Our site fitters and small workshops cut sheet and plate where no heavy machine can go. We need a portable 40 A air plasma cutter, complete with hand torch and work lead.

1. Volume: 4,000 sets a year.
2. It cuts mild steel up to 10 mm. The current is adjustable from 15 to 40 A, with 30% duty at 40 A. The arc must start in the air, without touching the work.
3. Supply: single-phase 230 V, 50 Hz, from a 32 A IEC 60309 socket. It should draw no more than 32 A while cutting.
4. Shop air arrives damp, at up to 9 bar, in 8 mm tube. The user sets 3 to 6 bar on the machine, reads it there, and a knock must not shift it. Our compressors give 230 l/min.
5. Without leads: at most 145 mm wide, 300 mm high and 470 mm long. Mass with all leads: at most 8 kg.
6. It is carried in one hand. The carrying points must bear three times its weight.
7. Reach from the machine: torch 2.5 m, work clamp 1.5 m, mains plug 1.5 m. The clamp takes 20 mm plate.
8. The torch is used in gloves, with at least 25 mm of room for the finger.
9. Our spare torches and leads must fit: torch hose with an M16 x 1.5 nut and 60° cone, pilot wire on an M5 post, round two-pin trigger plug of 16 mm, and work lead with the 9 mm bayonet pin of IEC 60974-12.
10. No arc may start with the torch's cap off or with too little air. The machine must stop itself before it overheats.
11. Protection IP21S, in dusty workshops.

**Design reasoning**

**What 40 A asks for**

The usual load line for plasma cutting is 80 V plus 0.4 V for each ampere. At 40 A that is 96 V, so the arc takes 96 x 40 = 3,840 W. With losses I expect about 4,500 W from the mains, so some 660 W turns into heat while cutting, or 200 W averaged over 30% duty. To carry 200 W away with air that warms by 15 K takes 200 / (1.2 x 1,005 x 15) = 0.011 m³/s, about 40 m³/h.

The 8 kg limit decides the power stage. A 50 Hz transformer with 200 primary turns at 1.5 T needs 230 / (4.44 x 50 x 200 x 1.5) = 34.5 cm² of iron. With a magnetic path of 0.4 m that is over 10 kg before any copper. So I rectify the mains to 325 V and switch it at 40 kHz. An E65 ferrite pair has a centre leg of 27 x 19.6 mm, or 529 mm². With 17 turns the swing is at most 325 x 12.5 µs / (2 x 17 x 529 mm²) = 0.23 T each way. The secondary also has 17 turns, which leaves about 315 V without load for striking the arc. Two margins of 3.8 mm and a barrier of 0.8 mm put 8.4 mm of creepage between mains and arc.

The output choke has 32 turns on a powder ring of 57 x 27 x 20 mm. With a permeability of 60 that gives 175 µH without current. I expect it to fall to about 110 µH at 40 A.

**Starting in the air**

A torch can strike by pulling its electrode off the nozzle, or by a spark. The first needs a sliding electrode, with its guide and current contact, in the hottest part of the torch. I keep the electrode fixed and add ignition pulses, estimated at 9 kV, through a coupling coil in its lead. The price is insulation all the way to the nozzle. Phenolic bushes carry the torch outlet in the front panel, other metal stays 11 mm away from it through the air, and the torch head is phenolic moulded over its conductors. The pilot arc's current also runs through a 1 Ω resistor. At 15 A this takes 225 W for about 2 s, so it sits on a heat sink.

**Fitting it into 145 mm**

The main board measures 262 x 196 mm. Lying flat, it alone would break the width limit, so it stands along the left wall. Across the case I count a 10 mm standoff, 2 mm of board, a 3 mm spacer, 74 mm of heat sink and a 10 mm supporting bar. That is 99 of the 122 mm inside, and the rest takes the 8 mm hose and the air valve.

Four heat sinks in one row would take 2 x (90 + 50) = 280 of the 317 mm between the walls and leave no place for the transformer in line with them. I set them in two pairs, fins facing with 2 mm between. Each pair is 82 mm high, a little less than the 88 mm opening of a 92 mm fan. Power devices sit on the outer faces, the igniter board stands on top, and transformer and choke follow toward the front. Air enters at the rear, passes the fins and leaves by louvres and side slots. The boards get a conformal coat against dust.

Floor and rear wall are one folded sheet of 1.5 mm aluminium, and an inverted U covers them. With the front panel they take about 0.31 m² of sheet. In 1.0 mm steel it would weigh 0.31 x (7.85 - 1.5 x 2.7) = 1.2 kg more and put the set at 8.6 kg. The aluminium is no softer in bending, as 1.5³ / 3 = 1.1. The cover's earth tab is steel, which can't be spot welded to aluminium, so a nut holds it on a pressed-in stud. At 4,000 a year I punch and bend these panels, which needs no large press tool, then powder coat them.

The filter-regulator could go inside, but its bowl drains water and its element needs changing. It hangs outside the rear wall, under a hood formed by the cover. The roof lets the knob through, and the side carries the gauge.

**Carrying it**

I design the handle for 260 N. Taken as a plain beam over its 166 mm screw pitch, it sees 260 x 166 / 4 = 10.8 N m. Its U section, 12 mm deep with 2.5 mm walls, then carries about 70 MPa, against a strength of about 100 MPa for moist glass-filled PA6. Under each screw a 1.5 mm aluminium channel, 102 mm long and spot welded to the roof, leads the pull to the cover's shoulders: 130 x 102 / 4 = 3.3 N m, about 97 MPa at its hole. The sheet yields at 130 MPa or more.

**Air**

The regulator's spring has 2.5 mm wire, a mean diameter of 12 mm and 5.5 active coils, so about 42 N/mm. One turn of the 1 mm thread, over a diaphragm of effective radius 11 mm, changes the pressure by 42 / 380 = 0.11 MPa. Seven turns, from about 1 to 8.7 bar, cover 3 to 6 bar amply. The knob turns the screw only when lifted by 2.5 mm. Pressed down, its ribs sit between teeth.

The body is die-cast A380, because its crossing ports and bosses suit a die with slides. Threads and valve seat are machined afterwards. The bowl is clear PC, so the water shows. Bonnet, knob and filter carrier are moulded, and most of the small round pieces are turned from brass.

At the torch, one 1.1 mm orifice and six 0.7 mm cooling holes total 3.26 mm². At 4.5 bar they pass about 212 l/min ideally, or some 170 with a discharge coefficient of 0.8. Cooling holes of 0.8 mm would make it 3.97 mm² and take about 260 l/min at 6 bar, more than the compressors give.

**The torch in a glove**

Two moulded PA6-GF30 V0 shells hold the head at 60° and form the trigger's guard. Between guard and trigger there are 29 mm at the trigger's tail and more toward its middle. The cap carries a brass ring that bridges two sprung contacts in the trigger's loop. The ring presses them in by 1 mm and the cap's thread has 1 mm pitch, so little more than one turn back opens the loop. The electrode and nozzle are turned copper, for heat.

The work clamp has bent steel levers and copper jaws. Its 34° swing at a 46 mm radius opens it by 27 mm.

**What I buy, and the order of building**

I buy the fan, switch, plug, gauge, air valve, pressure switch, fittings, semiconductors, capacitors, relays, microswitch and fasteners. Nuts and studs are pressed into the sheet before coating. Then come feet, fan and bracket, then the assembled regulator. The heat sinks are screwed to the main board as one inverter unit. The front panel and transformer go in first, the inverter is lowered beside them, and valve, igniter and wiring follow. The cover goes on, then the gauge through its side. Torch and work lead are built last.

**Check against the brief**

1. Volume: the processes suit 4,000 a year.
2. Current range, 10 mm cut, start in the air and 30% duty: to be tested. The bus capacitors are the tight spot, with an estimated 6.3 A of ripple each over the duty cycle against a rating of 6.8 A. During a cut it is 6.3 / √0.3 = 11.5 A, so the cans' heating has to be worked out before release.
3. Mains current: missed on a stiff supply. I estimate 30 A on an ordinary one but 35 A on a stiff one, since the rectifier has no power factor correction. Over the duty cycle 35 x √0.3 = 19 A is effective, which suits the 2.5 mm² cord, usually rated at 25 A. A choke ahead of the rectifiers must hold it to 32 A there too; its size has to be worked out, and it adds mass.
4. Air: fitting, gauge and lock are met, and body and bowl are designed for 10 bar, which a pressure test must prove. The pressure range is met by calculation. It is still to be tested, as is the filter in damp air. Consumption isn't shown: 7 / 5.5 x 170 = 216 l/min at 6 bar is only 6% under 230 and rests on the guessed coefficient of 0.8. Above 0.85 it is missed, so the flow must be measured before release and the cooling holes narrowed if need be. The nozzle's cooling has to be tested with it.
5. Size: met. It is 129.4 mm wide over screw heads and gauge, 268.5 mm high, and 427 mm long from air fitting to torch outlet. Mass: met only without the mains choke. The pieces add up to about 6.6 kg and the wiring and leads to 0.8, so 7.4 kg. That leaves 0.6 kg for the choke, which a weighing with the choke in place must confirm.
6. Handle: even at the full 8 kg, 3 x 8 x 9.81 = 235 N lies under the 260 N design load. To be tested.
7. Reach: met, with 2.7 m to the torch handle, 1.87 m to the clamp and 1.77 m to the plug. Clamp: met, with 27 mm.
8. Finger room: met where the finger pulls, with 29 mm or more. Only under the pivot does the guard's front curve come closer than 25 mm.
9. Connections: met, all four, with M16 x 1.5 and a 60° seat, M5, 16 mm and 9 mm.
10. Interlocks: cap contacts, a pressure switch that opens at 2.5 bar and two 85 °C cut-outs are in place. How they behave amid ignition pulses is to be tested. The pressure switch closes only at 3 bar, and needs a lower point if the lowest setting won't start. Transformer and choke need cut-outs of their own unless a heat run shows that the sinks trip first. A spare torch without cap contacts could start with its cap off; the buyer must be asked about his.
11. IP21S: met against fingers, since the openings of fan guard, louvres and side slots stay under 12 mm. Dripping water is to be tested, and so is dust in the fins.

**Over on amperes**

The model that follows still has no mains choke. This holds up its release, since without the choke the machine breaks the brief's 32 A on a stiff supply.

design.py (build123d, millimetres) builds the pieces and their assembly, and ends with product, the parts list, where each made piece names the folder of its shop programs. Its other words: bodies: what moves as one, the first standing still; joins: how the copies of a body hold; joints: a tree, each at 0 in the pose drawn; stops: copies that meet at the end of a range; couples: gears, screws, belts and cables; followers: pushed along until they touch; springs: their two ends; order: each copy with the way it comes from, and how far; show: about six seconds of the product at work; bends: pressed aside as the other moves; yearly: how many are made in a year; spec: the ratings, loads, sizes and flows of such a product; drives: what moves each axis; tools: tool points with their payload; harnesses: wires and cables with their ends, holds and runs, cut to length. Part 1 of 6:

FILE: design.py
"""Portable 40 A inverter air plasma cutter with pilot arc, its hand torch and its work lead.

The outside of the rear wall is y = 0; the front panel faces +y.
"""
from functools import cache
from math import acos, atan2, cos, degrees, hypot, radians, sin, sqrt, tan

from build123d import *


# ---- Case
SHEET, HEAVY_SHEET, BRACKET_T = 1.5, 1.5, 1.5  # inside bend radius = thickness
CASE_W, CASE_TOP, SHOULDER = 125, 230.5, 8
CASE_L = 320  # rear wall to front panel
FOOT_D, FOOT_SOLE_D, FOOT_H = 24, 20, 10.5
FOOT_WEB, FOOT_SPACER_D, FOOT_SPACER_L = 4.5, 6, 4
FOOT_X, FOOT_INSET = 38, 22
HALF_W, ROOF, FLOOR = CASE_W / 2 - SHEET, CASE_TOP - SHEET, FOOT_H + SHEET
FLANGE, RELIEF = 15, 4
RIGHT_FLANGE_TOP, LEFT_FLANGE_TOP = 25, 38
EAR_Z, EAR_H = 211, 16  # ears of the side flanges that carry the main board
CLEAR_M3, CLEAR_M4, CLEAR_M5, BOARD_M3, BOARD_M4 = 3.4, 4.5, 5.5, 3.2, 4.3
M3_WASHER_T, M4_WASHER_T, M4_NUT_H, M5_NUT_H, M12_NUT_H = 0.5, 0.8, 3.2, 4.7, 6
M3_SPRING_T, M4_SPRING_T, TOOTHED_T = 0.8, 0.9, 0.5  # lock washers, pressed flat
STANDOFF_D, PANEL_STANDOFF_D, CLINCH_M4, CLINCH_M5, EARTH_STUD_D = 7.1, 4.2, 5.4, 6.4, 4  # shanks of the self-clinching fasteners
ROOT_R, SEAT_R = 0.6, 0.4  # inside corners of mouldings: free, and where another piece seats
FINE, RUN_OUT = 1, 2  # the pitch of fine threads; the length of a thread's relief, in pitches
DRILL_POINT = 1 / tan(radians(118 / 2))  # the length of a drill's point for each mm of its radius
EAVE, HOOD, HOOD_CORNER_X, HOOD_KNEE_Z, HOOD_FOOT_Z = 20, 70, -22, 154, 45
SKIRT_SCREW_Z, SKIRT_SCREW_YS = 18, (40, 160, 280)
END_SCREW_INSET, END_SCREW_Z = 8, 180
VENT_L, VENT_W, VENT_PITCH = 34, 3, (40, 8)
VENTS = (((245, 100), (2, 14)), ((117, 188), (2, 4)))  # middle and grid: past the fins, and where they draw air over the bus capacitors
LOUVRE_L, LOUVRE_W, LOUVRE_H, LOUVRE_PITCH, LOUVRE_GRID, LOUVRE_Z = 48, 8, 5, (54, 12), (2, 7), 104
HANDLE_L, HANDLE_W, HANDLE_H, HANDLE_GRIP, HANDLE_WALL, HANDLE_PITCH = 190, 24, 38, 12, 2.5, 166
HANDLE_BOSS, HANDLE_WELL, HANDLE_SEAT, HANDLE_FOOT_H, HANDLE_RIBS, HANDLE_RIB_PITCH = 14.5, 11, 3, 10, 4, 30
HANDLE_ARCH = [(-68, 0), (68, 0), (41, HANDLE_H - HANDLE_GRIP, 33), (-41, HANDLE_H - HANDLE_GRIP, 33)]  # the fingers' room
STIFFENER_L, STIFFENER_W, STIFFENER_H = 102, 22, 7
FEET = [(s * FOOT_X, y) for y in (FOOT_INSET, CASE_L - FOOT_INSET) for s in (-1, 1)]
HANDLE_YS = [(CASE_L + s * HANDLE_PITCH) / 2 for s in (-1, 1)]
END_SCREW_YS = (END_SCREW_INSET, CASE_L - END_SCREW_INSET)
PANEL_SCREWS = [(s * 22, END_SCREW_YS[1]) for s in (-1, 1)]

# ---- Rear wall
FAN_Z, FAN_SIZE, FAN_DEPTH, FAN_PITCH, FAN_BORE, FAN_HUB, FAN_BLADES = 79, 92, 25, 82.5, 88, 34, 7
GUARD_WIRE, GUARD_RISE, GUARD_APEX_R, GUARD_EYE_R, GUARD_BEND_R = 1.6, 3, 5.5, 4, 2.4
GUARD_RADII = [9 + 7 * k for k in range(6)]
SWITCH_X, SWITCH_Z, SWITCH_BEZEL, SWITCH_CUTOUT, SWITCH_DEPTH = -32.5, 210.5, (31, 25), (28.5, 22.2), 18
SWITCH_TAB_PITCH, SWITCH_TAB_L = (11, 12), 9
ROCKER_R, ROCKER_W, ROCKER_TILT = 12, 19.5, 16
LENS_Z, LENS_R, LENS_PITCH, LENS_PRISMS, LENS_NOTCH, LENS_NOTCH_XS = 5.4, 38, 1, 17, 0.8, (-8, -2.2, 2.2, 8)
GLAND_X, GLAND_Z, GLAND_THREAD, GLAND_L, GLAND_FINGERS, CORD_D = -41, 144, 18, 24, 18, 9.2
FAN_SCREW_HOLE, GROMMET_HOLE = 6, 12
BEND_SLOTS, BEND_SLOT_L, BEND_SLOT_PITCH = 7, 11.5, 16.5  # in the bend at the wall's foot
EARTH_X, EARTH_Z = 7, 167
FAN_SCREWS = [(i * FAN_PITCH / 2, FAN_Z + k * FAN_PITCH / 2) for k in (1, -1) for i in (-1, 1)]

# ---- Filter-regulator; heights count from the axis of its ports
REG_X, REG_Y, REG_Z = 7, -37, 183
G14, G14_PITCH, G18, G18_PITCH = 13.16, 1.337, 9.73, 0.907  # ISO 228 G1/4 and G1/8
BODY_D, BODY_TOP, BODY_FOOT, BODY_THREAD, MOUTH_L = 36, 23, -21.5, 32, 1.2
PORT_FACE, PORT_BOSS, GAUGE_FACE, GAUGE_BOSS = 20, (21, 20), 19.5, 16
BLANK_FACE, BLANK_BOSS, PAD_Z, PAD_SIZE = 18.8, 13, 16, (10, 5)  # the blind boss and the pad across from the gauge
PORT_DEPTH, PORT_DRILL, GAUGE_PORT_DEPTH, GAUGE_DRILL = 12.5, (11.8, 14.6), 8.5, (8.8, 10)  # a drilling is (diameter, depth)
DUCT_Z, OUTLET_DUCT, GAUGE_DUCT, SENSE_DUCT = 1.5, 4, 2, (1.5, 6.5)  # the upright one is (diameter, y)
INLET_DUCT, INLET_DUCTS = 4, ((-5.5, -7.5), (5.5, -7.5))  # they open from the port's floor, past the end of the longest stud
VANE_THREAD, VANE_THREAD_L, CHAMBER_D, ORIFICE_TOP, DECK_D = 10, 6.5, 9, 4.5, 26
DECK_POCKET = (4.6, 5.6, 4)  # diameter, x and floor of the two cores that thin the deck
DECK, LEDGE, SEAT, BOWL_LEDGE = 10.5, 13, -3, -14
ORIFICE, STEM_D, POPPET_D, POPPET_LIFT, POPPET_SEAL, RELIEF_LIFT = 4.5, 2, 6.5, 0.8, 1.5, 0.5
STEM_GUIDE, STEM_TAIL, POPPET_T = STEM_D + 0.1, 3, 1.5
DIAPHRAGM_T, DIAPHRAGM_HOLE, PLATE_T, PLATE_H, RELIEF_SHANK, RELIEF_BORE, RELIEF_POCKET = 1.0, 6.5, 1.5, 4, 5, 1, (2.4, 1)
DIAPHRAGM_D, BEAD_W, FOLD_R, FOLD_W, SLIP_RING_H = 30.6, 1, 11, 3.6, 2
BONNET_FLANGE_D, BONNET_FLANGE_T, BONNET_FLATS = 34, 1.5, 26
PANEL_THREAD, PANEL_PITCH, NECK_D, NECK_FLUTES, FLUTED_ARC, BONNET_CEILING, BONNET_TOP = 28, 1.5, 22, 10, 108, 52, 54
RING_NUT_AF, RING_NUT_H, RING_NUT_FLANGE = 32, 7.5, 36
KNOB_FOOT, KNOB_H, KNOB_D, KNOB_TOP_D, KNOB_GROOVES, KNOB_LIFT = 41, 20, 28, 27, 22, 2.5
SPRING_NUT_Z, SPRING_NUT_AF, SPRING_NUT_H, SET_TURNS, SPRING_GUIDE, SPRING_GUIDE_L = 42.5, 15, 4, 3.5, 9, 2
DRIVE_D, DRIVE_FLATS, DRIVE_L, DRIVE_TAPPED, KNOB_HUB_D = 8.5, 6.5, 6.5, 6, 11.6
FRICTION_RING_Z, FRICTION_RING_D, LOCK_TEETH, LOCK_RIBS, LOCK_R = 47, 20, 12, 4, 8.7
SET_THREAD, SET_PITCH, SET_L, SET_COLLAR_D, SET_COLLAR_T, SET_TAPPED = 6, 1, 15, 14.5, 2, 6.5
ELEMENT_D, ELEMENT_BORE, ELEMENT_TOP, ELEMENT_H = 18.5, 13, -24, 13.5
BAFFLE_D, BAFFLE_H, BAFFLE_NECK, BAFFLE_WALL = 24.5, 7, 4.3, 1.2
BAFFLE_SEAT, ELEMENT_SPIGOT, VANE_BOSS_L = -1, ELEMENT_BORE / 2 - 0.1, 12.5
BAFFLE_SCREW_D, BAFFLE_SEAL_D, SQUEEZED_T = 2.9, 6, 0.85 * DIAPHRAGM_T  # seal and diaphragm are squeezed to one thickness
VANE_SEAT, VANE_THROAT, VANES, VANE_RADII, VANE_BLADE = -17, (3.65, -15), 8, (10, 13), [(-2.5, -22), (-0.7, -22), (2.5, -18.5), (0.7, -18.5)]
BONNET_VENT, BONNET_THREAD_TOP, BONNET_FOOT = (1.5, 38.5), 33.5, LEDGE + SQUEEZED_T + SLIP_RING_H
SEAL_CORD, SEAL_ROOM = 1.5, 1.2  # the O-rings, free and squeezed
BOWL_TOP, BOWL_FOOT, BOWL_D, BOWL_FOOT_D, BOWL_FLOOR, BOWL_RIBS = BOWL_LEDGE - SEAL_ROOM, -74.5, 32.5, 30.5, 2.5, 8
DRAIN_FLANGE_D, DRAIN_FLANGE_T, DRAIN_NUT_D, DRAIN_STEM_D = 13, 2.8, 10.4, 6
DRAIN_TIP, DRAIN_FLATS, DRAIN_COLLAR, BARBS, BARB_PITCH, BARB_LAND, BARB_NECK = -92.5, 9, (-7.4, -9), 3, 2.2, 0.6, -10.2
DRAIN_THREAD, DRAIN_PITCH, DRAIN_SHANK_L, DRAIN_BORE, DRAIN_CEILING, DRAIN_INLET = 8, 0.75, 5, 4.5, 1.6, (1, 1)
DRAIN_SEAT_Z, DRAIN_STROKE, DRAIN_POCKET, DRAIN_OUTLET, DRAIN_NUT_DEPTH = -79, 1.0, (3, 3.5), 2, 7
HOSE_D, FITTING_L, TUBE_STOP, COLLET_TEETH = 8, 14, -3, 12
GAUGE_D, GAUGE_BEZEL_D, GAUGE_DEPTH, GAUGE_BACK, GAUGE_SCREW_DROP = 43, 50, 14, 27.5, 13
KNOB_HOLE = 38
BRACKET_Z, BRACKET_LEFT, BRACKET_REACH, BRACKET_TAB_TOP = REG_Z + BODY_TOP, -16, 57, 221
BRACKET_SIDE_Y, HOOD_SCREW_Z = -47, 215
BRACKET_TAB_RIGHT, BRACKET_SCREW_Z, BRACKET_SCREW_XS = 2 * REG_X - BRACKET_LEFT, HOOD_SCREW_Z, (REG_X - 11, REG_X + 11)
KNOB_WELL = BONNET_CEILING + DRIVE_L - KNOB_LIFT - KNOB_FOOT
POPPET_Z = SEAT - POPPET_LIFT - POPPET_SEAL
SPRING_FOOT = LEDGE + SQUEEZED_T + PLATE_T

# ---- Power stage
STANDOFF_L, BOARD_T, SMALL_BOARD_T = 10, 2.0, 1.6
BOARD_X = -HALF_W + STANDOFF_L
BOARD_FACE = BOARD_X + BOARD_T
BOARD_Y, BOARD_Z, BOARD_L, BOARD_H = 34, 23, 262, 196
BOARD_SCREW_YS, BOARD_SCREW_Z = (41, 141, 289), 30
BOARD_SCREWS = [(y, BOARD_SCREW_Z) for y in BOARD_SCREW_YS] + [(y, EAR_Z) for y in BOARD_SCREW_YS[::2]]
FILM_T, FILM_SIZE, FILM_AT = 0.5, (228, 179, 3), (BOARD_Y + BOARD_L / 2, 129.5)
SINK_W, SINK_H, SINK_BASE, SINK_GAP, SINK_SPACER = 74, 40, 8, 2, 3
FINS, FIN_T, FIN_PITCH = 11, 2, 7.2
IGBT_SINK_Y, IGBT_SINK_L, DIODE_SINK_Y, DIODE_SINK_L = 93, 90, 169, 50
SINK_X, SINK_TOP = BOARD_FACE + SINK_SPACER, FAN_Z + SINK_GAP / 2 + SINK_H
FIN_GAPS = [FIN_T / 2 + FIN_PITCH * (k + 0.5) for k in range(FINS - 1)]  # tapped holes come out between two fins
DEVICE_X, IGBT_OFFSET, DIODE_OFFSET, PAD_T, LEAD_Z, DEVICE_T, BRIDGE_T = FIN_GAPS[2], 30, 12, 0.6, 2.6, 5, 4.6
IGBT_PINS, DIODE_PINS, BRIDGE_PINS = (-5.45, 0, 5.45), (-5.45, 5.45), (12.5, 2.5, -5, -12.5)  # TO-247, GBJ
IGBT_SINK_SCREWS, DIODE_SINK_SCREWS = (-18.5, 40.5), (-DIODE_OFFSET, DIODE_OFFSET)  # their heads keep 2.5 from the devices' pads
RELAY_PINS = ((3.2, 8.9), (5.74, -8.9), (-9.46, 5.1), (-9.46, -5.1))  # T90
PILOT_RELAY_SIZE, PILOT_RELAY_PINS = (18, 30, 30), ((4, 11), (4, -11), (-6, 3), (-6, -3))  # of each relay, first the contacts and then the coil
RELAY_HOLES = (1.6, 1.6, 1.1, 1.1)
CUTOUT_X, CUTOUT_PITCH, CUTOUT_TAB_PITCH, CUTOUT_H = FIN_GAPS[8], 24, 9, 17
RESISTOR_X, RESISTOR_SIZE, RESISTOR_PITCH, RESISTOR_BASE, RESISTOR_H, RESISTOR_TERMINALS = FIN_GAPS[5], (25, 38), 30, 2, 12, ((-6.3, -7.5), (-6.3, 7.5))  # SOT-227
CUTOUT_HOLES, M4_DEPTH = [(3, CUTOUT_X, s * CUTOUT_PITCH / 2) for s in (-1, 1)], 12  # a tapped hole is (size, x, y)
IGBT_SINK_HOLES = [(3, DEVICE_X, k * IGBT_OFFSET) for k in (-1, 0, 1)] + CUTOUT_HOLES
DIODE_SINK_HOLES = [hole for s in (-1, 1) for hole in ((3, DEVICE_X, s * DIODE_OFFSET), (4, RESISTOR_X, s * RESISTOR_PITCH / 2))] + CUTOUT_HOLES
CAPACITORS, CAPACITOR_D, CAPACITOR_H, CAPACITOR_PITCH = ((97.5, 157), (96.5, 198), (137.5, 198)), 40, 55, 10
VH_PITCH, VH_HOLE = 3.96, 1.7  # JST VH
BYPASS_RELAY_AT, BYPASS_RELAY_TURN, PILOT_RELAY_AT = (62, 180), -90, (284, 78)
TERMINALS = {"live": (57, 149), "neutral": (57, 137), "fan": (176, 174), "thermal switch": (187, 174), "air valve": (201, 174), "trigger": (278, 201.5), "panel": (284, 186),
             "igniter": (178, 148), "primary": (216, 94), "secondary": (244, 94), "minus": (268, 98), "choke": (267, 160), "coupler": (281, 160), "plus": (284, 53),
             "resistor in": (195, 30), "resistor out": (204, 30), "pilot": (277, 28)}  # J1, J2 and so on
WIRE_HOLES = {"primary": (3.75, 12, 2), "secondary": (3.75, 12, 2), "igniter": (VH_HOLE, VH_PITCH, 3), **dict.fromkeys(("resistor in", "resistor out", "pilot"), (2.15, 0, 1)),
              **dict.fromkeys(("minus", "choke", "coupler", "plus"), (4.4, 0, 1))}  # diameter, pitch and number
CT_AT, CT_PINS, CT_HOLE, HALL_AT, HALL_PITCH, HALL_SLOT = (205, 70), ((-5, 6.5), (5, 6.5)), 2.4, (272, 48), 10, (6, 2)  # the two current sensors
BAR_W, BAR_T, BAR_H, BAR_SEAT, BAR_COUNTERBORE, BAR_TIE_Z = 14, 10, 112, 6, 9, 95
BAR_X = SINK_X + SINK_W + BAR_T / 2
PILLAR_H, PILLAR_INSET, PILLAR_XS = 15, 6, (FIN_GAPS[6], FIN_GAPS[9])
PILLARS = [(SINK_X + x, y + length / 2 - PILLAR_INSET) for y, length in ((IGBT_SINK_Y, IGBT_SINK_L), (DIODE_SINK_Y, DIODE_SINK_L)) for x in PILLAR_XS]
IGNITER_X, IGNITER_Y, IGNITER_Z, IGNITER_SIZE = 13, 170, SINK_TOP + PILLAR_H, (56, 90)
STEP_UP_AT, STEP_UP_SIZE, STEP_UP_PINS, SPARK_GAP_AT, SPARK_GAP_BASE, SPARK_GAP_PITCH = (-12, -13), (26, 28), (15, 20), (-12, 34), (26, 12), 16
IGNITER_SOCKET, IGNITER_PADS, IGNITER_PAD_PITCH, IGNITER_PAD_HOLE, SPARK_GAP = (21, -30), (22, 35), 10, 1.8, 0.6
TRANSFORMER_X, TRANSFORMER_Y, CUSHION_T, CUSHION_FITTED, STRAP_PITCH, STRAP_LIPS = -10, 238, 3, 2.1, 84, (16, 28)
CORE_W, CORE_H, CORE_T, CORE_LEG, CORE_WINDOW, CORE_WINDOW_H = 65, 32.5, 27, 19.6, 45, 22.6  # E 65/32/27
STRAP_T, STRAP_ROOM = 1.0, (28, 67)  # a fired core is up to 27.4 x 66.5
CUSHION_SIZE = (CORE_T, CORE_W - 3, 1)
BOBBIN_H, BOBBIN_WALL, BOBBIN_MOUTH_R, BOBBIN_BORE = 44, 1.2, 1, (28.2, 20.8)  # for a leg of up to 27.4 x 20, and a window of at least 44.2 x 44.4
WINDING_T, BARRIER_T, WRAP_T, MARGIN, LEAD_NOTCH = 4.6, 0.8, 0.4, 3.8, 12
LITZ_D, LEAD_PITCH, LEAD_SLEEVE_D, LEAD_SLEEVE_L = 3, 5, 4.2, 10
WINDING_H = BOBBIN_H - 2 * BOBBIN_WALL
LEADS_OUT = [side * (BOBBIN_BORE[0] / 2 + BOBBIN_WALL + under + WINDING_T / 2) for side, under in ((-1, 0), (1, WINDING_T + BARRIER_T))]  # primary and secondary, on opposite sides
WINDING_TOP = WINDING_H / 2 - MARGIN
TRANSFORMER_Z, STRAP_H = FLOOR + CUSHION_FITTED + CORE_H, 2 * (CORE_H + CUSHION_FITTED)
CHOKE_AT, CHOKE_CORE, CHOKE_BUILD, CHOKE_GAP = (232, 134), (57, 27, 20), (3.5, 6.5, 5), -38  # core and build: outside, in the bore, along the axis
CHOKE_DISC_D, CHOKE_DISC_T, CHOKE_WINDOWS, CHOKE_WINDOW_D, CHOKE_WINDOW_R = 42, 2, 4, 13, 11.5
CHOKE_H = CHOKE_CORE[2] + 2 * CHOKE_BUILD[2]
COUPLER_AT, COUPLER_PITCH, FORMER_D, FORMER_BASE, FORMER_CHEEKS, CHEEK_D, CHEEK_T, ROD_D, ROD_L = (281, 128), 34, 17, 3, (13, 63), 26, 2, 12, 30
VALVE_X, VALVE_Y, VALVE_L, VALVE_W, VALVE_SCREW_PITCH, VALVE_STROKE = 47, 194, 30, 22, 14, 1.5
VALVE_TUBE_D, VALVE_COIL_Z, VALVE_COIL, VALVE_NUT_H = 10, VALVE_W + 2, (21.6, 28, 29), 5
VALVE_NUT_Z = VALVE_COIL_Z + VALVE_COIL[2]
TEE_W, TEE_L, TEE_BRANCH, PRESSURE_SWITCH_D, PRESSURE_SWITCH_H = 16, 28, 14, 16, 28

# ---- Front panel
SOCKET_Z, WORK_X, TRIGGER_X, PILOT_X, OUTLET_X = 38, -37, -11, 10, 37  # through the air, other metal keeps 11 from the torch outlet, which carries the ignition pulses
TRIGGER_HOLE, PILOT_HOLE, DIAL_HOLE, LAMP_HOLE = 16.5, 8.5, 7.6, 5.6
POST_FRONT, POST_BACK, TRIGGER_PINS_BACK, TRIGGER_PLUG_L = 6, -5, -13, 34
BUSH_D, BUSH_L, BUSH_SPIGOT, BUSH_FLATS, BACKER_L, STUD_AF, STUD_HEX_L, STUD_THREAD = 28, 24, 25, 20.5, 8, 17, 12, 12
BUSH_SPIGOT_L, BACKER_SLEEVE_D, BACKER_SLEEVE_L = 2.0, 16, 8
OUTLET_THREAD, OUTLET_PITCH, OUTLET_NOSE, OUTLET_CONE_D, OUTLET_BORE = 16, 1.5, 12, 11, 5  # M16 x 1.5 air and power outlet
OUTLET_TAIL, STUD_THREAD_L, HOSE_STUB_L = 47.5, 18, 7
NIPPLE_BORE, NIPPLE_COLLAR, NIPPLE_L, UNION_AF, UNION_ENDS, UNION_BORE = 3.5, (1, 3.5), 10, 21, (-8, 6), 11.2
UNION_GRIP_D, UNION_LIP_D, UNION_LIP_T, UNION_COLLAR_D, UNION_COLLAR_END, UNION_RIBS, UNION_RIB_W, UNION_RIB_R = 29, 18, 2.5, 22, 24, 6, 3.5, 20
BUSH_TAPER, UNION_SKIRT_D, UNION_SKIRT_L, UNION_PLAY = 0.7, 33, 14, 0.4
UNION_BOOT_D, UNION_BOOT_TIP_D, UNION_BOOT_L = 16, 14, 47
UNION_GRIP_ENDS = (UNION_ENDS[0] - UNION_LIP_T, UNION_ENDS[1] + UNION_LIP_T)
POWER_HOSE_D, FERRULE_D, FERRULE_BORE, FERRULE_SEAT, HOSE_TAIL_D, HOSE_TAIL_L = 9, 11, 9.4, 3, 6.5, 12
TAIL_GROOVES, TAIL_GROOVE_W, TAIL_GROOVE_H = (3, 7), 1.5, 0.35
BARREL_D, BARREL_END, BARREL_VENT, BARREL_VENT_Z = 4.8, 23, 2.5, 14.5
PIN_D, PIN_L, KEY_Z, KEY_D, PLUG_TURN = 9, 12.5, 7, 3, 120  # 9 mm weld cable pin with bayonet stud, IEC 60974-12
KEY_FOOT, KEYWAY_W, RAMP_D, RAMP_W, RAMP_TILT, RAMP_Z = -1.8, 4, 13, 4, 5, -5.23
PLUG_NECK_D, PLUG_NECK_L, PLUG_L, PLUG_BORE, PLUG_SCREW_Z = 14, 3, 26, (5, 16), 18
LUG_T = 1.2
EARTH_STEP = TOOTHED_T + M4_NUT_H + LUG_T  # each earth lug has a toothed washer and a nut of its own
DIAL_Z, DIAL_D, DIAL_H, DIAL_SWEEP, DIAL_TICKS, LAMP_X, LAMP_RISE = 180, 28, 16, 300, 11, 24, 26
DIAL_GAP, DIAL_CEILING, DIAL_SHAFT, DIAL_FLAT, DIAL_BORE, DIAL_BUSH_D, DIAL_BUSH_L, DIAL_SCREW_L, DIAL_FLUTES = 1, 14, 6, 1.5, 6.1, 12, 8, 5, 12
DIAL_SCREW_Z = DIAL_CEILING - DIAL_BUSH_L / 2
TICK, TICK_R = (4, 0.8), DIAL_D / 2 + 4
PANEL_STANDOFF_L, PANEL_BOARD_PITCH, PANEL_BOARD_SIZE, PANEL_SOCKET = 12, 66, (76, 62), (14, 5)
POT_LUG_PITCH, POT_PIN_X, POT_PIN_PITCH = 9.6, -7.5, 2.5
BOND_X, BOND_Z, EARTH_TAB_AT, EARTH_TAB_H = 48, 194, (32, 268), 10
EARTH_TAB_T, TAB_STUD_D, TAB_STUD_L, TAB_STUD_AT = 0.8, 3, 8, (32, 276)

# ---- Hand torch; the handle lies along x, and the head's heights count from the gas tube
TORCH_AT, TORCH_HEADING = (50, 610), 110
GRIP_ROWS, GRIP_WALL = ((0, 12), (70, 14.5), (150, 12.5)), 2.2
GRIP_L, GRIP_R = GRIP_ROWS[2][0], GRIP_ROWS[1][1]
GRIP_SCREWS, GRIP_SCREW_Z, SCREW_WELL, SCREW_BOSS, SCREW_SPIGOT = ((24, 9.5), (24, -9.5), (128, 9)), 3, 4.5, 6.5, 4.2
GRIP_RIBS, GRIP_RIB_PITCH, GRIP_RIB_X, GRIP_RIB_SIZE, GRIP_RIB_H = 5, 2.8, 72, (76, 1.4), 0.5
LIP_T, LIP_H, LIP_PLAY = 1, 1.5, 0.1  # the lower shell's lip stands in a rebate of the upper one
POD_X, POD_Y, POD_HALF, POD_DRAFT, POD_ROOT_R = (62, 130), -25.2, 8, 2, 1
GATE_ROOM = 0.7  # between the boot's shoulder and the shells' gates, whose vestiges stand up to 0.5 proud
BOW_Y, BOW_W, BOW_HALF, BOW_RS = -66, 2.6, 4, (10, 34)
BOOT_L, BOOT_BORE, BOOT_GROOVES, BOOT_PITCH = 24, 11.5, 3, 5  # the lead is 12 across
BOOT_TAIL, LEAD_CLAMP_XS, LEAD_CLAMP_T, LEAD_CLAMP_D = 19, (9, 15), 1.5, 15
HEAD_X, HEAD_ANGLE, HEAD_D, HEAD_NECK_D, HEAD_FLATS, TUBE_D, TUBE_L, TUBE_SOCKET, TUBE_LAP = 168, 60, 30, 16, 17, 6, 52.5, 6.1, 5
PILOT_WIRE, PILOT_DROP, PILOT_KNEE, PILOT_L = 1.5, 5.5, 13, 29
SHRINK_WALL, SHRINK_L, SHRINK_LAP = 0.7, 51, 10
TUBE_SLEEVE_D, TUBE_SLEEVE_START = 8, 7.8  # moulded 15 deep into the head, it keeps the ignition spark from the bare conductors beside it
CONTACT_R, CONTACT_Y, CONTACT_D, CONTACT_L, CONTACT_SOCKET_D, CONTACT_SOCKET_L, SENSE_WIRE, SENSE_LAP = 12.5, 5.5, 2, 8, 2.5, 11, 1, 2  # the cap's interlock
CONTACT_RING_W, CONTACT_RING_T, CONTACT_RING_Z, CUP_FLANGE_T = 2, 0.5, -16, 4
CONTACT_X = -sqrt(CONTACT_R ** 2 - CONTACT_Y ** 2)
CATHODE_D, CATHODE_FOOT, ANODE_BORE, ANODE_THREAD, ANODE_TOP, ANODE_FOOT, HEAD_FOOT, HEAD_TOP = 9, -20, 13, 16, -8, -22, -14, 12
CATHODE_TOP, CATHODE_STEP, CATHODE_BORE_TOP, CATHODE_VENT, TUBE_BORE, TUBE_START = 7.5, -9, 2.5, (2.5, -10.8), 4, 2
ELECTRODE_THREAD, ELECTRODE_PITCH, ELECTRODE_TOP, ELECTRODE_FLATS = 5, 0.8, -13, 7
HAFNIUM_SEAT, HAFNIUM_PILOT = (2, 2.5), (1.8, 3.2)
SWIRL_TOP, NOZZLE_SEAT, CAP_SEAT, ELECTRODE_TIP, NOZZLE_TIP, NOZZLE_BORE = -26, -32, -34, -40.5, -44, 1.1
PLENUM_D, THROAT_L, SWIRL_HOLES, SWIRL_HOLE_D, SWIRL_OFFSET, SWIRL_HOLE_Z = 7.5, 2, 4, 1, 2.8, -29.5
CAP_THREAD_FOOT, CAP_FLOOR, CAP_HOLES, CAP_HOLE_D, CAP_HOLE_R = -24.5, 1.5, 6, 0.7, 6.6
TUBE_SLEEVE_L = TUBE_START + TUBE_L - TUBE_LAP - TUBE_SLEEVE_START
CATHODE_TAPPED = ELECTRODE_TOP + 1.5 * ELECTRODE_PITCH
TRIGGER_PIVOT, TRIGGER_TOP, TRIGGER_HALF, TRIGGER_SWING, TRIGGER_PAD, TRIGGER_STOP_X = (120, -21), -21.5, 4, 3.5, 1.3, 73.5
TRIGGER_L, TRIGGER_PIN, TRIGGER_SLOT, MICROSWITCH_SIZE, MICROSWITCH_HOLE_Y = 52, 3, (71, 125.5), (19.8, 10.2, 6.4), 2
TRIGGER_ROOM = TRIGGER_HALF + 0.3
TRIGGER_SPRING_X, TRIGGER_SPRING_L, MICROSWITCH_AT, MICROSWITCH_PITCH, PLUNGER_X = 109, 12, (95, -13), 9.5, 2.8

# ---- Work clamp and mains plug
CLAMP_AT, CLAMP_HEADING = (-92, 732), 90
LEVER_T, LEVER_L, LEVER_DROP, LEVER_W, LEVER_SIDE, LEVER_PLAY = 1.5, 105, 21, 34, 10, 0.3
JAW_T, JAW_L, JAW_LIP, JAW_W, JAW_HEAD_L, JAW_TAIL_W, JAW_RIVET, JAW_RIVET_X = 1.5, 45, 10, 24, 25, 12, 4, 30
JAW_TEETH, TOOTH_H, TOOTH_LAND = 6, 2, 0.8
CLAMP_TIE_X, TIE_SLOT, TIE_SLOT_PITCH = -97, (7, 2.5), 9
CLAMP_PIN, CLAMP_BOLT_X, CLAMP_WIRE, CLAMP_COIL_D, CLAMP_COILS, CLAMP_LEG, CLAMP_OPENING = 5, -60, 4, 30, 5, 32, 34
CLAMP_PITCH, CLAMP_PRELOAD, CLAMP_EAR, CLAMP_PIN_HOLE = 4.2, 43, 8, CLAMP_PIN + 0.2
INNER_LEVER_W = LEVER_W - 2 * (LEVER_T + LEVER_PLAY)
ARBOR_D, ARBOR_L = 23, INNER_LEVER_W - 2 * LEVER_T - LEVER_PLAY
JAW_SEAT = LEVER_T - LEVER_DROP
JAW_ANGLE = degrees(atan2(-JAW_SEAT - JAW_LIP, JAW_L))
CLAMP_STACK = LEVER_T + JAW_T
MAINS_PLUG_D, MAINS_PLUG_L, SHROUD_D, SHROUD_BORE, SHROUD_L, PLUG_PIN_CIRCLE, PLUG_PINS = 64, 150, 57, 50, 46, 25, (8, 6, 6)  # IEC 60309, 32 A 2P+E
MAINS_PLUG_AT, CORD_COIL_AT, CORD_COIL_R = (-320, -75, MAINS_PLUG_D / 2), (-260, -158), 60
COIL_AT, TORCH_COIL_RS, WORK_COIL_R = (-20, 510), (68, 92), 42  # the leads lie coiled before the front panel

# ---- Coil springs as (wire, outside diameter, active coils, free length)
MAIN_SPRING, POPPET_SPRING, DRAIN_SPRING, TRIGGER_SPRING = (2.5, 14.5, 5.5, 31), (0.5, 5, 7, 14), (0.25, 2.7, 6, 5.5), (0.6, 5, 8, 17)

X, Y, Z = Vector(1, 0, 0), Vector(0, 1, 0), Vector(0, 0, 1)
CUT, KEEP = Mode.SUBTRACT, Mode.INTERSECT
STANDING = (Align.CENTER, Align.CENTER, Align.MIN)


# ======== Sketches and features that many pieces share
def outline(points, plane=Plane.XY):
    """A closed outline; a corner (u, v, r) is rounded to r."""
    with BuildSketch(plane) as sketch:
        Polygon(*[p[:2] for p in points], align=None)
        for u, v, r in (p for p in points if len(p) == 3):
            fillet(sketch.vertices().sort_by_distance((u, v, 0))[0], r)
    return sketch.sketch


def oblong(u0, u1, v0, v1, r=0):
    """The corners of a rectangle, rounded to r."""
    return [(u, v, r) if r else (u, v) for u, v in ((u0, v0), (u1, v0), (u1, v1), (u0, v1))]


def centred(w, h, r=0):
    return oblong(-w / 2, w / 2, -h / 2, h / 2, r)


def polar(r, angle):
    return r * cos(radians(angle)), r * sin(radians(angle))


def flats(across, sides=6, turn=0):
    """The corners of a regular polygon, by its size across flats."""
    return [polar(across / 2 / cos(radians(180 / sides)), turn + 360 * k / sides) for k in range(sides)]


def folded(path, t=SHEET):
    """The section of bent sheet: path is one of its faces, and the metal lies to the left of it."""
    points = [Vector(*p) for p in path]
    normals = [Z.cross((b - a).normalized()) for a, b in zip(points, points[1:])]
    near, far = [path[0]], [tuple(points[0] + normals[0] * t)[:2]]
    for p, before, after in zip(points[1:], normals, normals[1:]):
        q, left = p + (before + after) * (t / (1 + before.dot(after))), before.cross(after).Z > 0
        near.append((p.X, p.Y, 2 * t if left else t))
        far.append((q.X, q.Y, t if left else 2 * t))
    return [*near, path[-1], tuple(points[-1] + normals[-1] * t)[:2], *far[::-1]]


def prism(points, axis, start, end, mode=Mode.ADD, draft=0):
    """Extrudes an outline along "x" (points are y, z), "y" (x, z) or "z" (x, y)."""
    plane, way = {"x": (Plane.YZ.offset(start), X), "y": (Plane.XZ.offset(-start), Y), "z": (Plane.XY.offset(start), Z)}[axis]
    way = way if end > start else -way
    face = outline(points, plane).face()
    extrude(face if face.normal_at().dot(way) > 0 else -face, abs(end - start), taper=draft, mode=mode)


def turned(points, mode=Mode.ADD):
    """Revolves a half section of (radius, z) about z."""
    revolve(outline(points, Plane.XZ), Axis.Z, mode=mode)


def minor(d, pitch):
    """The bore that an inside thread is cut in."""
    return round(d - 1.08 * pitch, 1)


def threaded(d, pitch, tip, shoulder):
    """The corners of an outside thread, from its chamfered tip to the relief at its shoulder."""
    way, lead = 1 if shoulder > tip else -1, round(0.7 * pitch, 1)
    end = shoulder - way * round(RUN_OUT * pitch, 1)
    return [(d / 2 - lead, tip), (d / 2, tip + way * lead), (d / 2, end), (d / 2 - lead, end), (d / 2 - lead, shoulder)]


def at(point, way=Z, across=None):
    """The place whose z runs along way, and whose x along across."""
    way = Vector(way).normalized()
    return Plane(origin=Vector(point), x_dir=across or (Y if abs(way.X) > 0.999 else X - way * way.X), z_dir=way).location


def rod(d, start, length, way=Z, mode=Mode.ADD, draft=0):
    """A round boss or pin from start (a point, or a height on the axis) along way."""
    with Locations(at((0, 0, start) if isinstance(start, (int, float)) else start, way)):
        if draft:
            Cone(d / 2, d / 2 - length * tan(radians(draft)), length, align=STANDING, mode=mode)
        else:
            Cylinder(d / 2, length, align=STANDING, mode=mode)


def drill(d, start, depth, way=Z, draft=0):
    rod(d, start, depth, way, CUT, draft)


def ring(outside, bore, height):
    """A washer, spacer or sleeve."""
    with BuildPart() as part:
        with BuildSketch():
            Circle(outside / 2)
            Circle(bore / 2, mode=CUT)
        extrude(amount=height)
    return part.part


def coil_spring(sizes, length):
    wire, outside = sizes[:2]
    return ring(outside, outside - 2 * wire, length)


def end_wall_flanges(y, way, ear):
    """Side and top flanges of the wall whose outside is at y; they point along y by way (1 or -1). The left one has an ear for the board."""
    root, top = HALF_W - 2 * SHEET, EAR_Z + EAR_H / 2
    for side, reach in ((1, FLANGE), (-1, ear)):
        path = [(side * (root - 1), y), (side * HALF_W, y), (side * HALF_W, y + way * reach)]
        prism(folded(path[::side * way]), "z", FLOOR + RELIEF, top)
        drill(CLINCH_M4, (side * HALF_W, y + way * END_SCREW_INSET, END_SCREW_Z), SHEET, -side * X)
    edge, tip = y + way * FLANGE, y + way * (ear + 1)
    prism([(edge, FLOOR + RELIEF), (tip, FLOOR + RELIEF), (tip, top - EAR_H), (edge, top - EAR_H, 3)], "x", -HALF_W, -root, CUT)
    half = HALF_W - SHOULDER - 1
    prism(folded([(y + way * FLANGE, ROOF), (y, ROOF), (y, ROOF - RELIEF)][::way]), "x", -half, half)
    drill(CLINCH_M4, (0, y + way * END_SCREW_INSET, ROOF), SHEET, -Z)
    for side in (-1, 1):
        prism([(side * HALF_W, ROOF - SHOULDER), (side * HALF_W, ROOF), (side * (HALF_W - SHOULDER), ROOF)], "y", y, y + way * SHEET, CUT)
    drill(STANDOFF_D, (-HALF_W, y + way * (ear - EAR_H / 2), EAR_Z), SHEET, X)


# ======== Case
def make_chassis():
    """Floor and rear wall, folded from one sheet."""
    root = HALF_W - 2 * SHEET
    with BuildPart() as part:
        prism(folded([(0, ROOF - 2 * SHEET), (0, FOOT_H), (CASE_L, FOOT_H)]), "x", -root, root)
        end_wall_flanges(0, 1, BOARD_SCREW_YS[0] + EAR_H / 2)
        for side, top in ((1, RIGHT_FLANGE_TOP), (-1, LEFT_FLANGE_TOP)):
            path = [(side * (root - 1), FOOT_H), (side * HALF_W, FOOT_H), (side * HALF_W, top)]
            prism(folded(path[::side]), "y", FLANGE + RELIEF, CASE_L - FLANGE - RELIEF)
            for y in SKIRT_SCREW_YS:
                drill(CLINCH_M4, (side * HALF_W, y, SKIRT_SCREW_Z), SHEET, -side * X)
        with Locations((0, SHEET, FLOOR)), GridLocations(BEND_SLOT_PITCH, 0, BEND_SLOTS, 1):
            Box(BEND_SLOT_L, 2 * SHEET, 2 * SHEET, mode=CUT)
        for y in BOARD_SCREW_YS:
            drill(STANDOFF_D, (-HALF_W, y, BOARD_SCREW_Z), SHEET, X)
        with BuildSketch(Plane.XZ):
            for d, places in ((FAN_BORE, [(0, FAN_Z)]), (FAN_SCREW_HOLE, FAN_SCREWS), (GLAND_THREAD + 0.5, [(GLAND_X, GLAND_Z)]), (GROMMET_HOLE, [(REG_X, REG_Z)]),
                              (EARTH_STUD_D, [(EARTH_X, EARTH_Z)]), (CLEAR_M4, [(x, BRACKET_SCREW_Z) for x in BRACKET_SCREW_XS])):
                with Locations(*places):
                    Circle(d / 2)
            with Locations((SWITCH_X, SWITCH_Z)):
                Rectangle(*SWITCH_CUTOUT)
        extrude(amount=-SHEET, mode=CUT)
        with BuildSketch(Plane.XY.offset(FOOT_H)):
            with Locations(*PANEL_SCREWS, *BAR_SCREWS, *STRAP_SCREWS, *VALVE_SCREWS):
                Circle(CLEAR_M4 / 2)
            with Locations(*FEET):
                Circle(CLINCH_M4 / 2)
        extrude(amount=SHEET, mode=CUT)
    return part.part


def make_cover():
    """An inverted U with chamfered shoulders; its roof and right side run on as a hood over the regulator."""
    half, front = CASE_W / 2, CASE_L + EAVE
    with BuildPart() as part:
        right = [(half, FOOT_H), (half, CASE_TOP - SHOULDER), (half - SHOULDER, CASE_TOP)]
        prism(folded(right + [(-x, z) for x, z in right[::-1]]), "y", -HOOD, front)
        prism([(-half, -HOOD), (HOOD_CORNER_X, -HOOD), (SHOULDER + 2 * SHEET - half, -EAVE), (-half, -EAVE)], "z", FOOT_H, CASE_TOP, CUT)
        prism([(-HOOD, FOOT_H), (-EAVE, FOOT_H), (-EAVE, HOOD_FOOT_Z, 20), (-HOOD, HOOD_KNEE_Z)], "x", HALF_W, half, CUT)
        across = part.edges().filter_by(Axis.X)
        fillet(across.group_by(Axis.Z)[0], 3)
        fillet(part.edges().sort_by_distance((half - SHEET / 2, -HOOD, HOOD_KNEE_Z))[0], 20)
        fillet(part.edges().sort_by_distance((HOOD_CORNER_X, -HOOD, CASE_TOP - SHEET / 2))[0], 10)
        with BuildSketch(Plane.XY.offset(ROOF)):
            for d, places in ((KNOB_HOLE, [(REG_X, REG_Y)]), (CLEAR_M4, [(0, y) for y in END_SCREW_YS]), (CLINCH_M5, [(0, y) for y in HANDLE_YS]), (TAB_STUD_D, [TAB_STUD_AT])):
                with Locations(*places):
                    Circle(d / 2)
        extrude(amount=SHEET, mode=CUT)
        with BuildSketch(Plane.YZ):  # screw holes of both sides
            with Locations(*SIDE_SCREWS):
                Circle(CLEAR_M4 / 2)
        extrude(amount=half, both=True, mode=CUT)
        with BuildSketch(Plane.YZ):  # vents in the side that the main board leaves free
            for middle, grid in VENTS:
                with Locations(middle), GridLocations(*VENT_PITCH, *grid):
                    SlotOverall(VENT_L, VENT_W)
        extrude(amount=half, mode=CUT)
        drill(GAUGE_D + 0.5, (HALF_W, REG_Y, REG_Z), SHEET, X)
        drill(CLEAR_M4, (HALF_W, BRACKET_SIDE_Y, HOOD_SCREW_Z), SHEET, X)
    return part.part


def make_roof_stiffener():
    """A channel under each foot of the handle, which leads its pull to the cover's shoulders; z = 0 lies on the roof."""
    half = STIFFENER_W / 2
    with BuildPart() as part:
        prism(folded([(-half, STIFFENER_H), (-half, 0), (half, 0), (half, STIFFENER_H)], HEAVY_SHEET), "x", -STIFFENER_L / 2, STIFFENER_L / 2)
        drill(CLINCH_M5, 0, HEAVY_SHEET)
    return part.part


def louvre_hood():
    """The room under a louvre's hood, on the sheet z = 0 and open toward -y."""
    l, w = LOUVRE_L / 2, LOUVRE_W / 2
    with BuildPart() as part:
        prism([(-w, -SHEET), (w, -SHEET), (w, 0), (-w, LOUVRE_H)], "x", -l, l)
        prism([(-l, -SHEET), (l, -SHEET), (l, 0), (l - LOUVRE_H, LOUVRE_H), (LOUVRE_H - l, LOUVRE_H), (-l, 0)], "y", -w, w, KEEP)
    return part.part


def make_front_panel():
    """Louvred panel with the dial above and the four outlets below."""
    root, hood = HALF_W - 2 * SHEET, louvre_hood()
    with BuildSketch() as keyed:
        Circle(BUSH_SPIGOT / 2 + 0.2)
        Rectangle(BUSH_FLATS + 0.3, BUSH_FLATS + 0.3, mode=KEEP)
    with BuildPart() as part:
        prism(folded([(CASE_L - FLANGE, FLOOR), (CASE_L, FLOOR), (CASE_L, ROOF - 2 * SHEET)]), "x", -root, root)
        end_wall_flanges(CASE_L, -1, CASE_L - BOARD_SCREW_YS[-1] + EAR_H / 2)
        for x, y in PANEL_SCREWS:
            drill(CLINCH_M4, (x, y, FLOOR), SHEET)
        for y, mode in ((CASE_L, Mode.ADD), (CASE_L - SHEET, CUT)):
            with Locations(at((0, y, LOUVRE_Z), Y, -X)), GridLocations(*LOUVRE_PITCH, *LOUVRE_GRID):
                add(hood, mode=mode)
        with BuildSketch(Plane.XZ.offset(-CASE_L)):
            with Locations((WORK_X, SOCKET_Z), (OUTLET_X, SOCKET_Z)):
                add(keyed.sketch)
            for d, places in ((TRIGGER_HOLE, [(TRIGGER_X, SOCKET_Z)]), (PILOT_HOLE, [(PILOT_X, SOCKET_Z)]), (DIAL_HOLE, [(0, DIAL_Z)]), (EARTH_STUD_D, [(BOND_X, BOND_Z)]),
                              (LAMP_HOLE, LAMPS), (PANEL_STANDOFF_D, PANEL_STANDOFFS)):
                with Locations(*places):
                    Circle(d / 2)
        extrude(amount=SHEET, mode=CUT)
        with BuildSketch(Plane.XZ.offset(-CASE_L)):  # the scale of the current dial, 2.5 A a tick
            with Locations((0, DIAL_Z)), PolarLocations(TICK_R, DIAL_TICKS, 90 - DIAL_SWEEP / 2, DIAL_SWEEP, endpoint=True):
                Rectangle(*TICK)
        extrude(amount=0.2, mode=CUT)
    return part.part

def make_regulator_bracket():
    """A shelf for the regulator, screwed to the rear wall and to the side of the hood."""
    t, back = BRACKET_T, -2 * BRACKET_T - RELIEF
    with BuildPart() as part:
        prism([(BRACKET_LEFT, -BRACKET_REACH, 6), (HALF_W - 4, -BRACKET_REACH), (HALF_W - 4, BRACKET_SIDE_Y + 14), (BRACKET_TAB_RIGHT, back), (BRACKET_LEFT, back)],
              "z", BRACKET_Z, BRACKET_Z + t)
        prism(folded([(HALF_W - 5, BRACKET_Z), (HALF_W, BRACKET_Z), (HALF_W, BRACKET_TAB_TOP)], t), "y", -BRACKET_REACH, 2 * BRACKET_SIDE_Y + BRACKET_REACH)
        prism(folded([(back, BRACKET_Z), (0, BRACKET_Z), (0, BRACKET_TAB_TOP)], t), "x", BRACKET_LEFT, BRACKET_TAB_RIGHT)
        fillet([e for e in part.edges().group_by(Axis.Z)[-1] if e.length < 2 * t], 2)
        drill(PANEL_THREAD + 0.5, (REG_X, REG_Y, BRACKET_Z), t)
        drill(CLEAR_M4, (HALF_W, BRACKET_SIDE_Y, HOOD_SCREW_Z), t, -X)
        for x in BRACKET_SCREW_XS:
            drill(CLINCH_M4, (x, 0, BRACKET_SCREW_Z), t, -Y)
    return part.part


def handle_body(inset):
    """The arch of the handle without its finger room, made smaller all round by inset."""
    end, top = HANDLE_L / 2 + 1, HANDLE_H - inset
    with BuildPart() as part:
        prism(centred(HANDLE_W - 2 * inset, HANDLE_L - 2 * inset, 9 - inset), "z", 0, HANDLE_H, draft=1.5)
        side = [(end, 0), (end, HANDLE_FOOT_H - inset), (76 - inset / 3, HANDLE_FOOT_H - inset, 10 + inset), (46 - inset / 3, top, 45 - inset)]
        prism(side + [(-p[0], *p[1:]) for p in side[::-1]], "x", -HANDLE_W, HANDLE_W, KEEP)
        crown = [f for f in part.faces() if f.normal_at().Z > 0.3]
        walls = [e for f in part.faces() if abs(f.normal_at().Z) < 0.1 for e in f.edges()]
        fillet([e for f in crown for e in f.edges() if any(e.is_same(w) for w in walls)], 4 - inset)
    return part.part


def make_handle():
    """An arch of U section, open below, with cross ribs and a sunk screw in each foot."""
    outer, inner = handle_body(0), handle_body(HANDLE_WALL)
    with BuildPart() as room:
        add(inner)
        for k in range(HANDLE_RIBS):
            y = HANDLE_RIB_PITCH * (k - (HANDLE_RIBS - 1) / 2)
            prism([(y - 0.5, 0), (y + 0.5, 0), (y + 0.8, HANDLE_H), (y - 0.8, HANDLE_H)], "x", -HANDLE_W, HANDLE_W, CUT)
        flanks = room.faces().filter_by(GeomType.PLANE).filter_by(lambda f: abs(f.normal_at().Y) > 0.99 and abs(f.center().Y) < HANDLE_PITCH / 2)
        fillet([e for e in flanks.edges() if e.center().Z > 1], ROOT_R)
        for side in (-1, 1):
            drill(HANDLE_BOSS, (0, side * HANDLE_PITCH / 2, 0), HANDLE_H, draft=-1)
    with BuildPart() as well:
        turned([(0, 0), (CLEAR_M5 / 2, 0), (CLEAR_M5 / 2, HANDLE_SEAT), (HANDLE_WELL / 2, HANDLE_SEAT, ROOT_R), (HANDLE_WELL / 2 + 0.6, HANDLE_H), (0, HANDLE_H)])
    with BuildPart() as part:
        add(outer)
        add(room.part, mode=CUT)
        prism(HANDLE_ARCH, "x", -HANDLE_W, HANDLE_W, CUT)
        with GridLocations(0, HANDLE_PITCH, 1, 2):
            add(well.part, mode=CUT)
    return part.part


def make_foot():
    with BuildPart() as part:
        turned([(6, 0), (FOOT_SOLE_D / 2, 0, 2), (FOOT_D / 2, FOOT_H), (FOOT_SPACER_D / 2, FOOT_H), (FOOT_SPACER_D / 2, FOOT_H - FOOT_WEB), (5.5, FOOT_H - FOOT_WEB)])
    return part.part


def make_guard_ring(number):
    """Ring 1 (the smallest) to 6 of the fan guard."""
    with BuildPart() as part:
        Torus(GUARD_RADII[number - 1], GUARD_WIRE / 2)
    return part.part


def guard_carrier_path():
    """A V of wire over the rings, cranked down to an eye under each of two fan screws."""
    bend, eye, crank = GUARD_BEND_R, GUARD_EYE_R, 45
    screw, neck = FAN_PITCH / sqrt(2), degrees(acos(bend / (bend + eye)))
    neck_start, knee, lead = screw - (bend + eye) * sin(radians(neck)), GUARD_RADII[-1] + 3, bend * tan(radians(crank / 2))
    with BuildLine() as leg:
        Line((GUARD_APEX_R, 0, GUARD_RISE), (knee - lead, 0, GUARD_RISE))
        down = Vector(cos(radians(crank)), 0, -sin(radians(crank)))
        top, foot = Vector(knee, 0, GUARD_RISE), Vector(knee + GUARD_RISE / tan(radians(crank)), 0, 0)
        TangentArc(top - X * lead, top + down * lead, tangent=X)
        Line(top + down * lead, foot - down * lead)
        TangentArc(foot - down * lead, foot + X * lead, tangent=down)
        Line(foot + X * lead, (neck_start, 0, 0))
        turn = JernArc((neck_start, 0), (1, 0), bend, neck)
        JernArc(turn @ 1, turn % 1, eye, -295)
    upper = leg.wire().rotate(Axis.Z, 45)
    with BuildLine() as path:
        add([upper, upper.mirror(Plane.XZ)])
        ThreePointArc((*polar(GUARD_APEX_R, 45), GUARD_RISE), (GUARD_APEX_R * (sqrt(2) - 1), 0, GUARD_RISE), (*polar(GUARD_APEX_R, -45), GUARD_RISE))
    return path.wire()


def make_guard_carrier():
    wire = guard_carrier_path()
    with BuildPart() as part:
        with BuildSketch(Plane(wire @ 0, z_dir=wire % 0)):
            Circle(GUARD_WIRE / 2)
        sweep(path=wire)
    return part.part


# ======== Filter-regulator
def regulator_casting():
    """The die casting, with stock in its cored holes; the die opens along y."""
    w, h = PORT_BOSS
    cored = minor(BODY_THREAD, FINE) - 0.6
    with BuildPart() as pocket:  # the room round the port barrels
        rod(27.6, BOWL_LEDGE - 1, DECK - BOWL_LEDGE - 2.5, draft=1.5)
        prism([(-8.2, -9, 7.5), (8.2, -9, 7.5), (8.7, 8), (-8.7, 8)], "y", -PORT_FACE, PORT_FACE, CUT)
        prism([(-6.3, -7, 5.5), (6.3, -7, 5.5), (6.8, 8), (-6.8, 8)], "x", 0, GAUGE_FACE, CUT)
        drill(14, BOWL_LEDGE - 0.5, 10, draft=-2)
    with BuildPart() as pads:
        rod(BLANK_BOSS, (-PORT_FACE, 0, 0), 5, X, draft=-5)
        prism([(y, PAD_Z + z, r) for y, z, r in centred(*PAD_SIZE, 2)], "x", -PORT_FACE, 5 - PORT_FACE, draft=-5)
        rod(2 * BLANK_FACE, BODY_FOOT, BODY_TOP - BODY_FOOT, mode=KEEP)
    with BuildPart() as part:
        rod(BODY_D, BODY_FOOT, BODY_TOP - BODY_FOOT)
        for side in (-1, 1):
            prism(centred(w, h, 1), "y", side * PORT_FACE, 0, draft=-1)
            prism(centred(w + 4, h + 0.6, 1), "y", side * (PORT_FACE - 4), 0, draft=-1)
        rod(GAUGE_BOSS, (GAUGE_FACE, 0, 0), GAUGE_FACE, -X, draft=-1)
        add(pads.part)
        add(pocket.part, mode=CUT)
        drill(cored, BODY_FOOT, BOWL_LEDGE - BODY_FOOT - 0.5, draft=3)
        drill(CHAMBER_D - 0.8, BOWL_LEDGE - 0.5, SEAT - BOWL_LEDGE, draft=2)
        drill(ORIFICE - 0.6, SEAT - 1, ORIFICE_TOP - SEAT, draft=2)
        drill(cored, BODY_TOP, BODY_TOP - LEDGE - 0.5, -Z, draft=3)
        drill(DECK_D - 0.6, LEDGE + 1, LEDGE - DECK + 0.5, -Z, draft=3)
        for side in (-1, 1):
            drill(PORT_DRILL[0] - 0.5, (0, side * PORT_FACE, 0), PORT_DRILL[1] - 0.5, -side * Y, draft=2)
            drill(DECK_POCKET[0], (side * DECK_POCKET[1], 0, LEDGE), LEDGE - DECK_POCKET[2], -Z, draft=3)
        drill(GAUGE_DRILL[0] - 0.5, (GAUGE_FACE, 0, 0), GAUGE_DRILL[1] - 0.5, -X, draft=2)
    return part.part
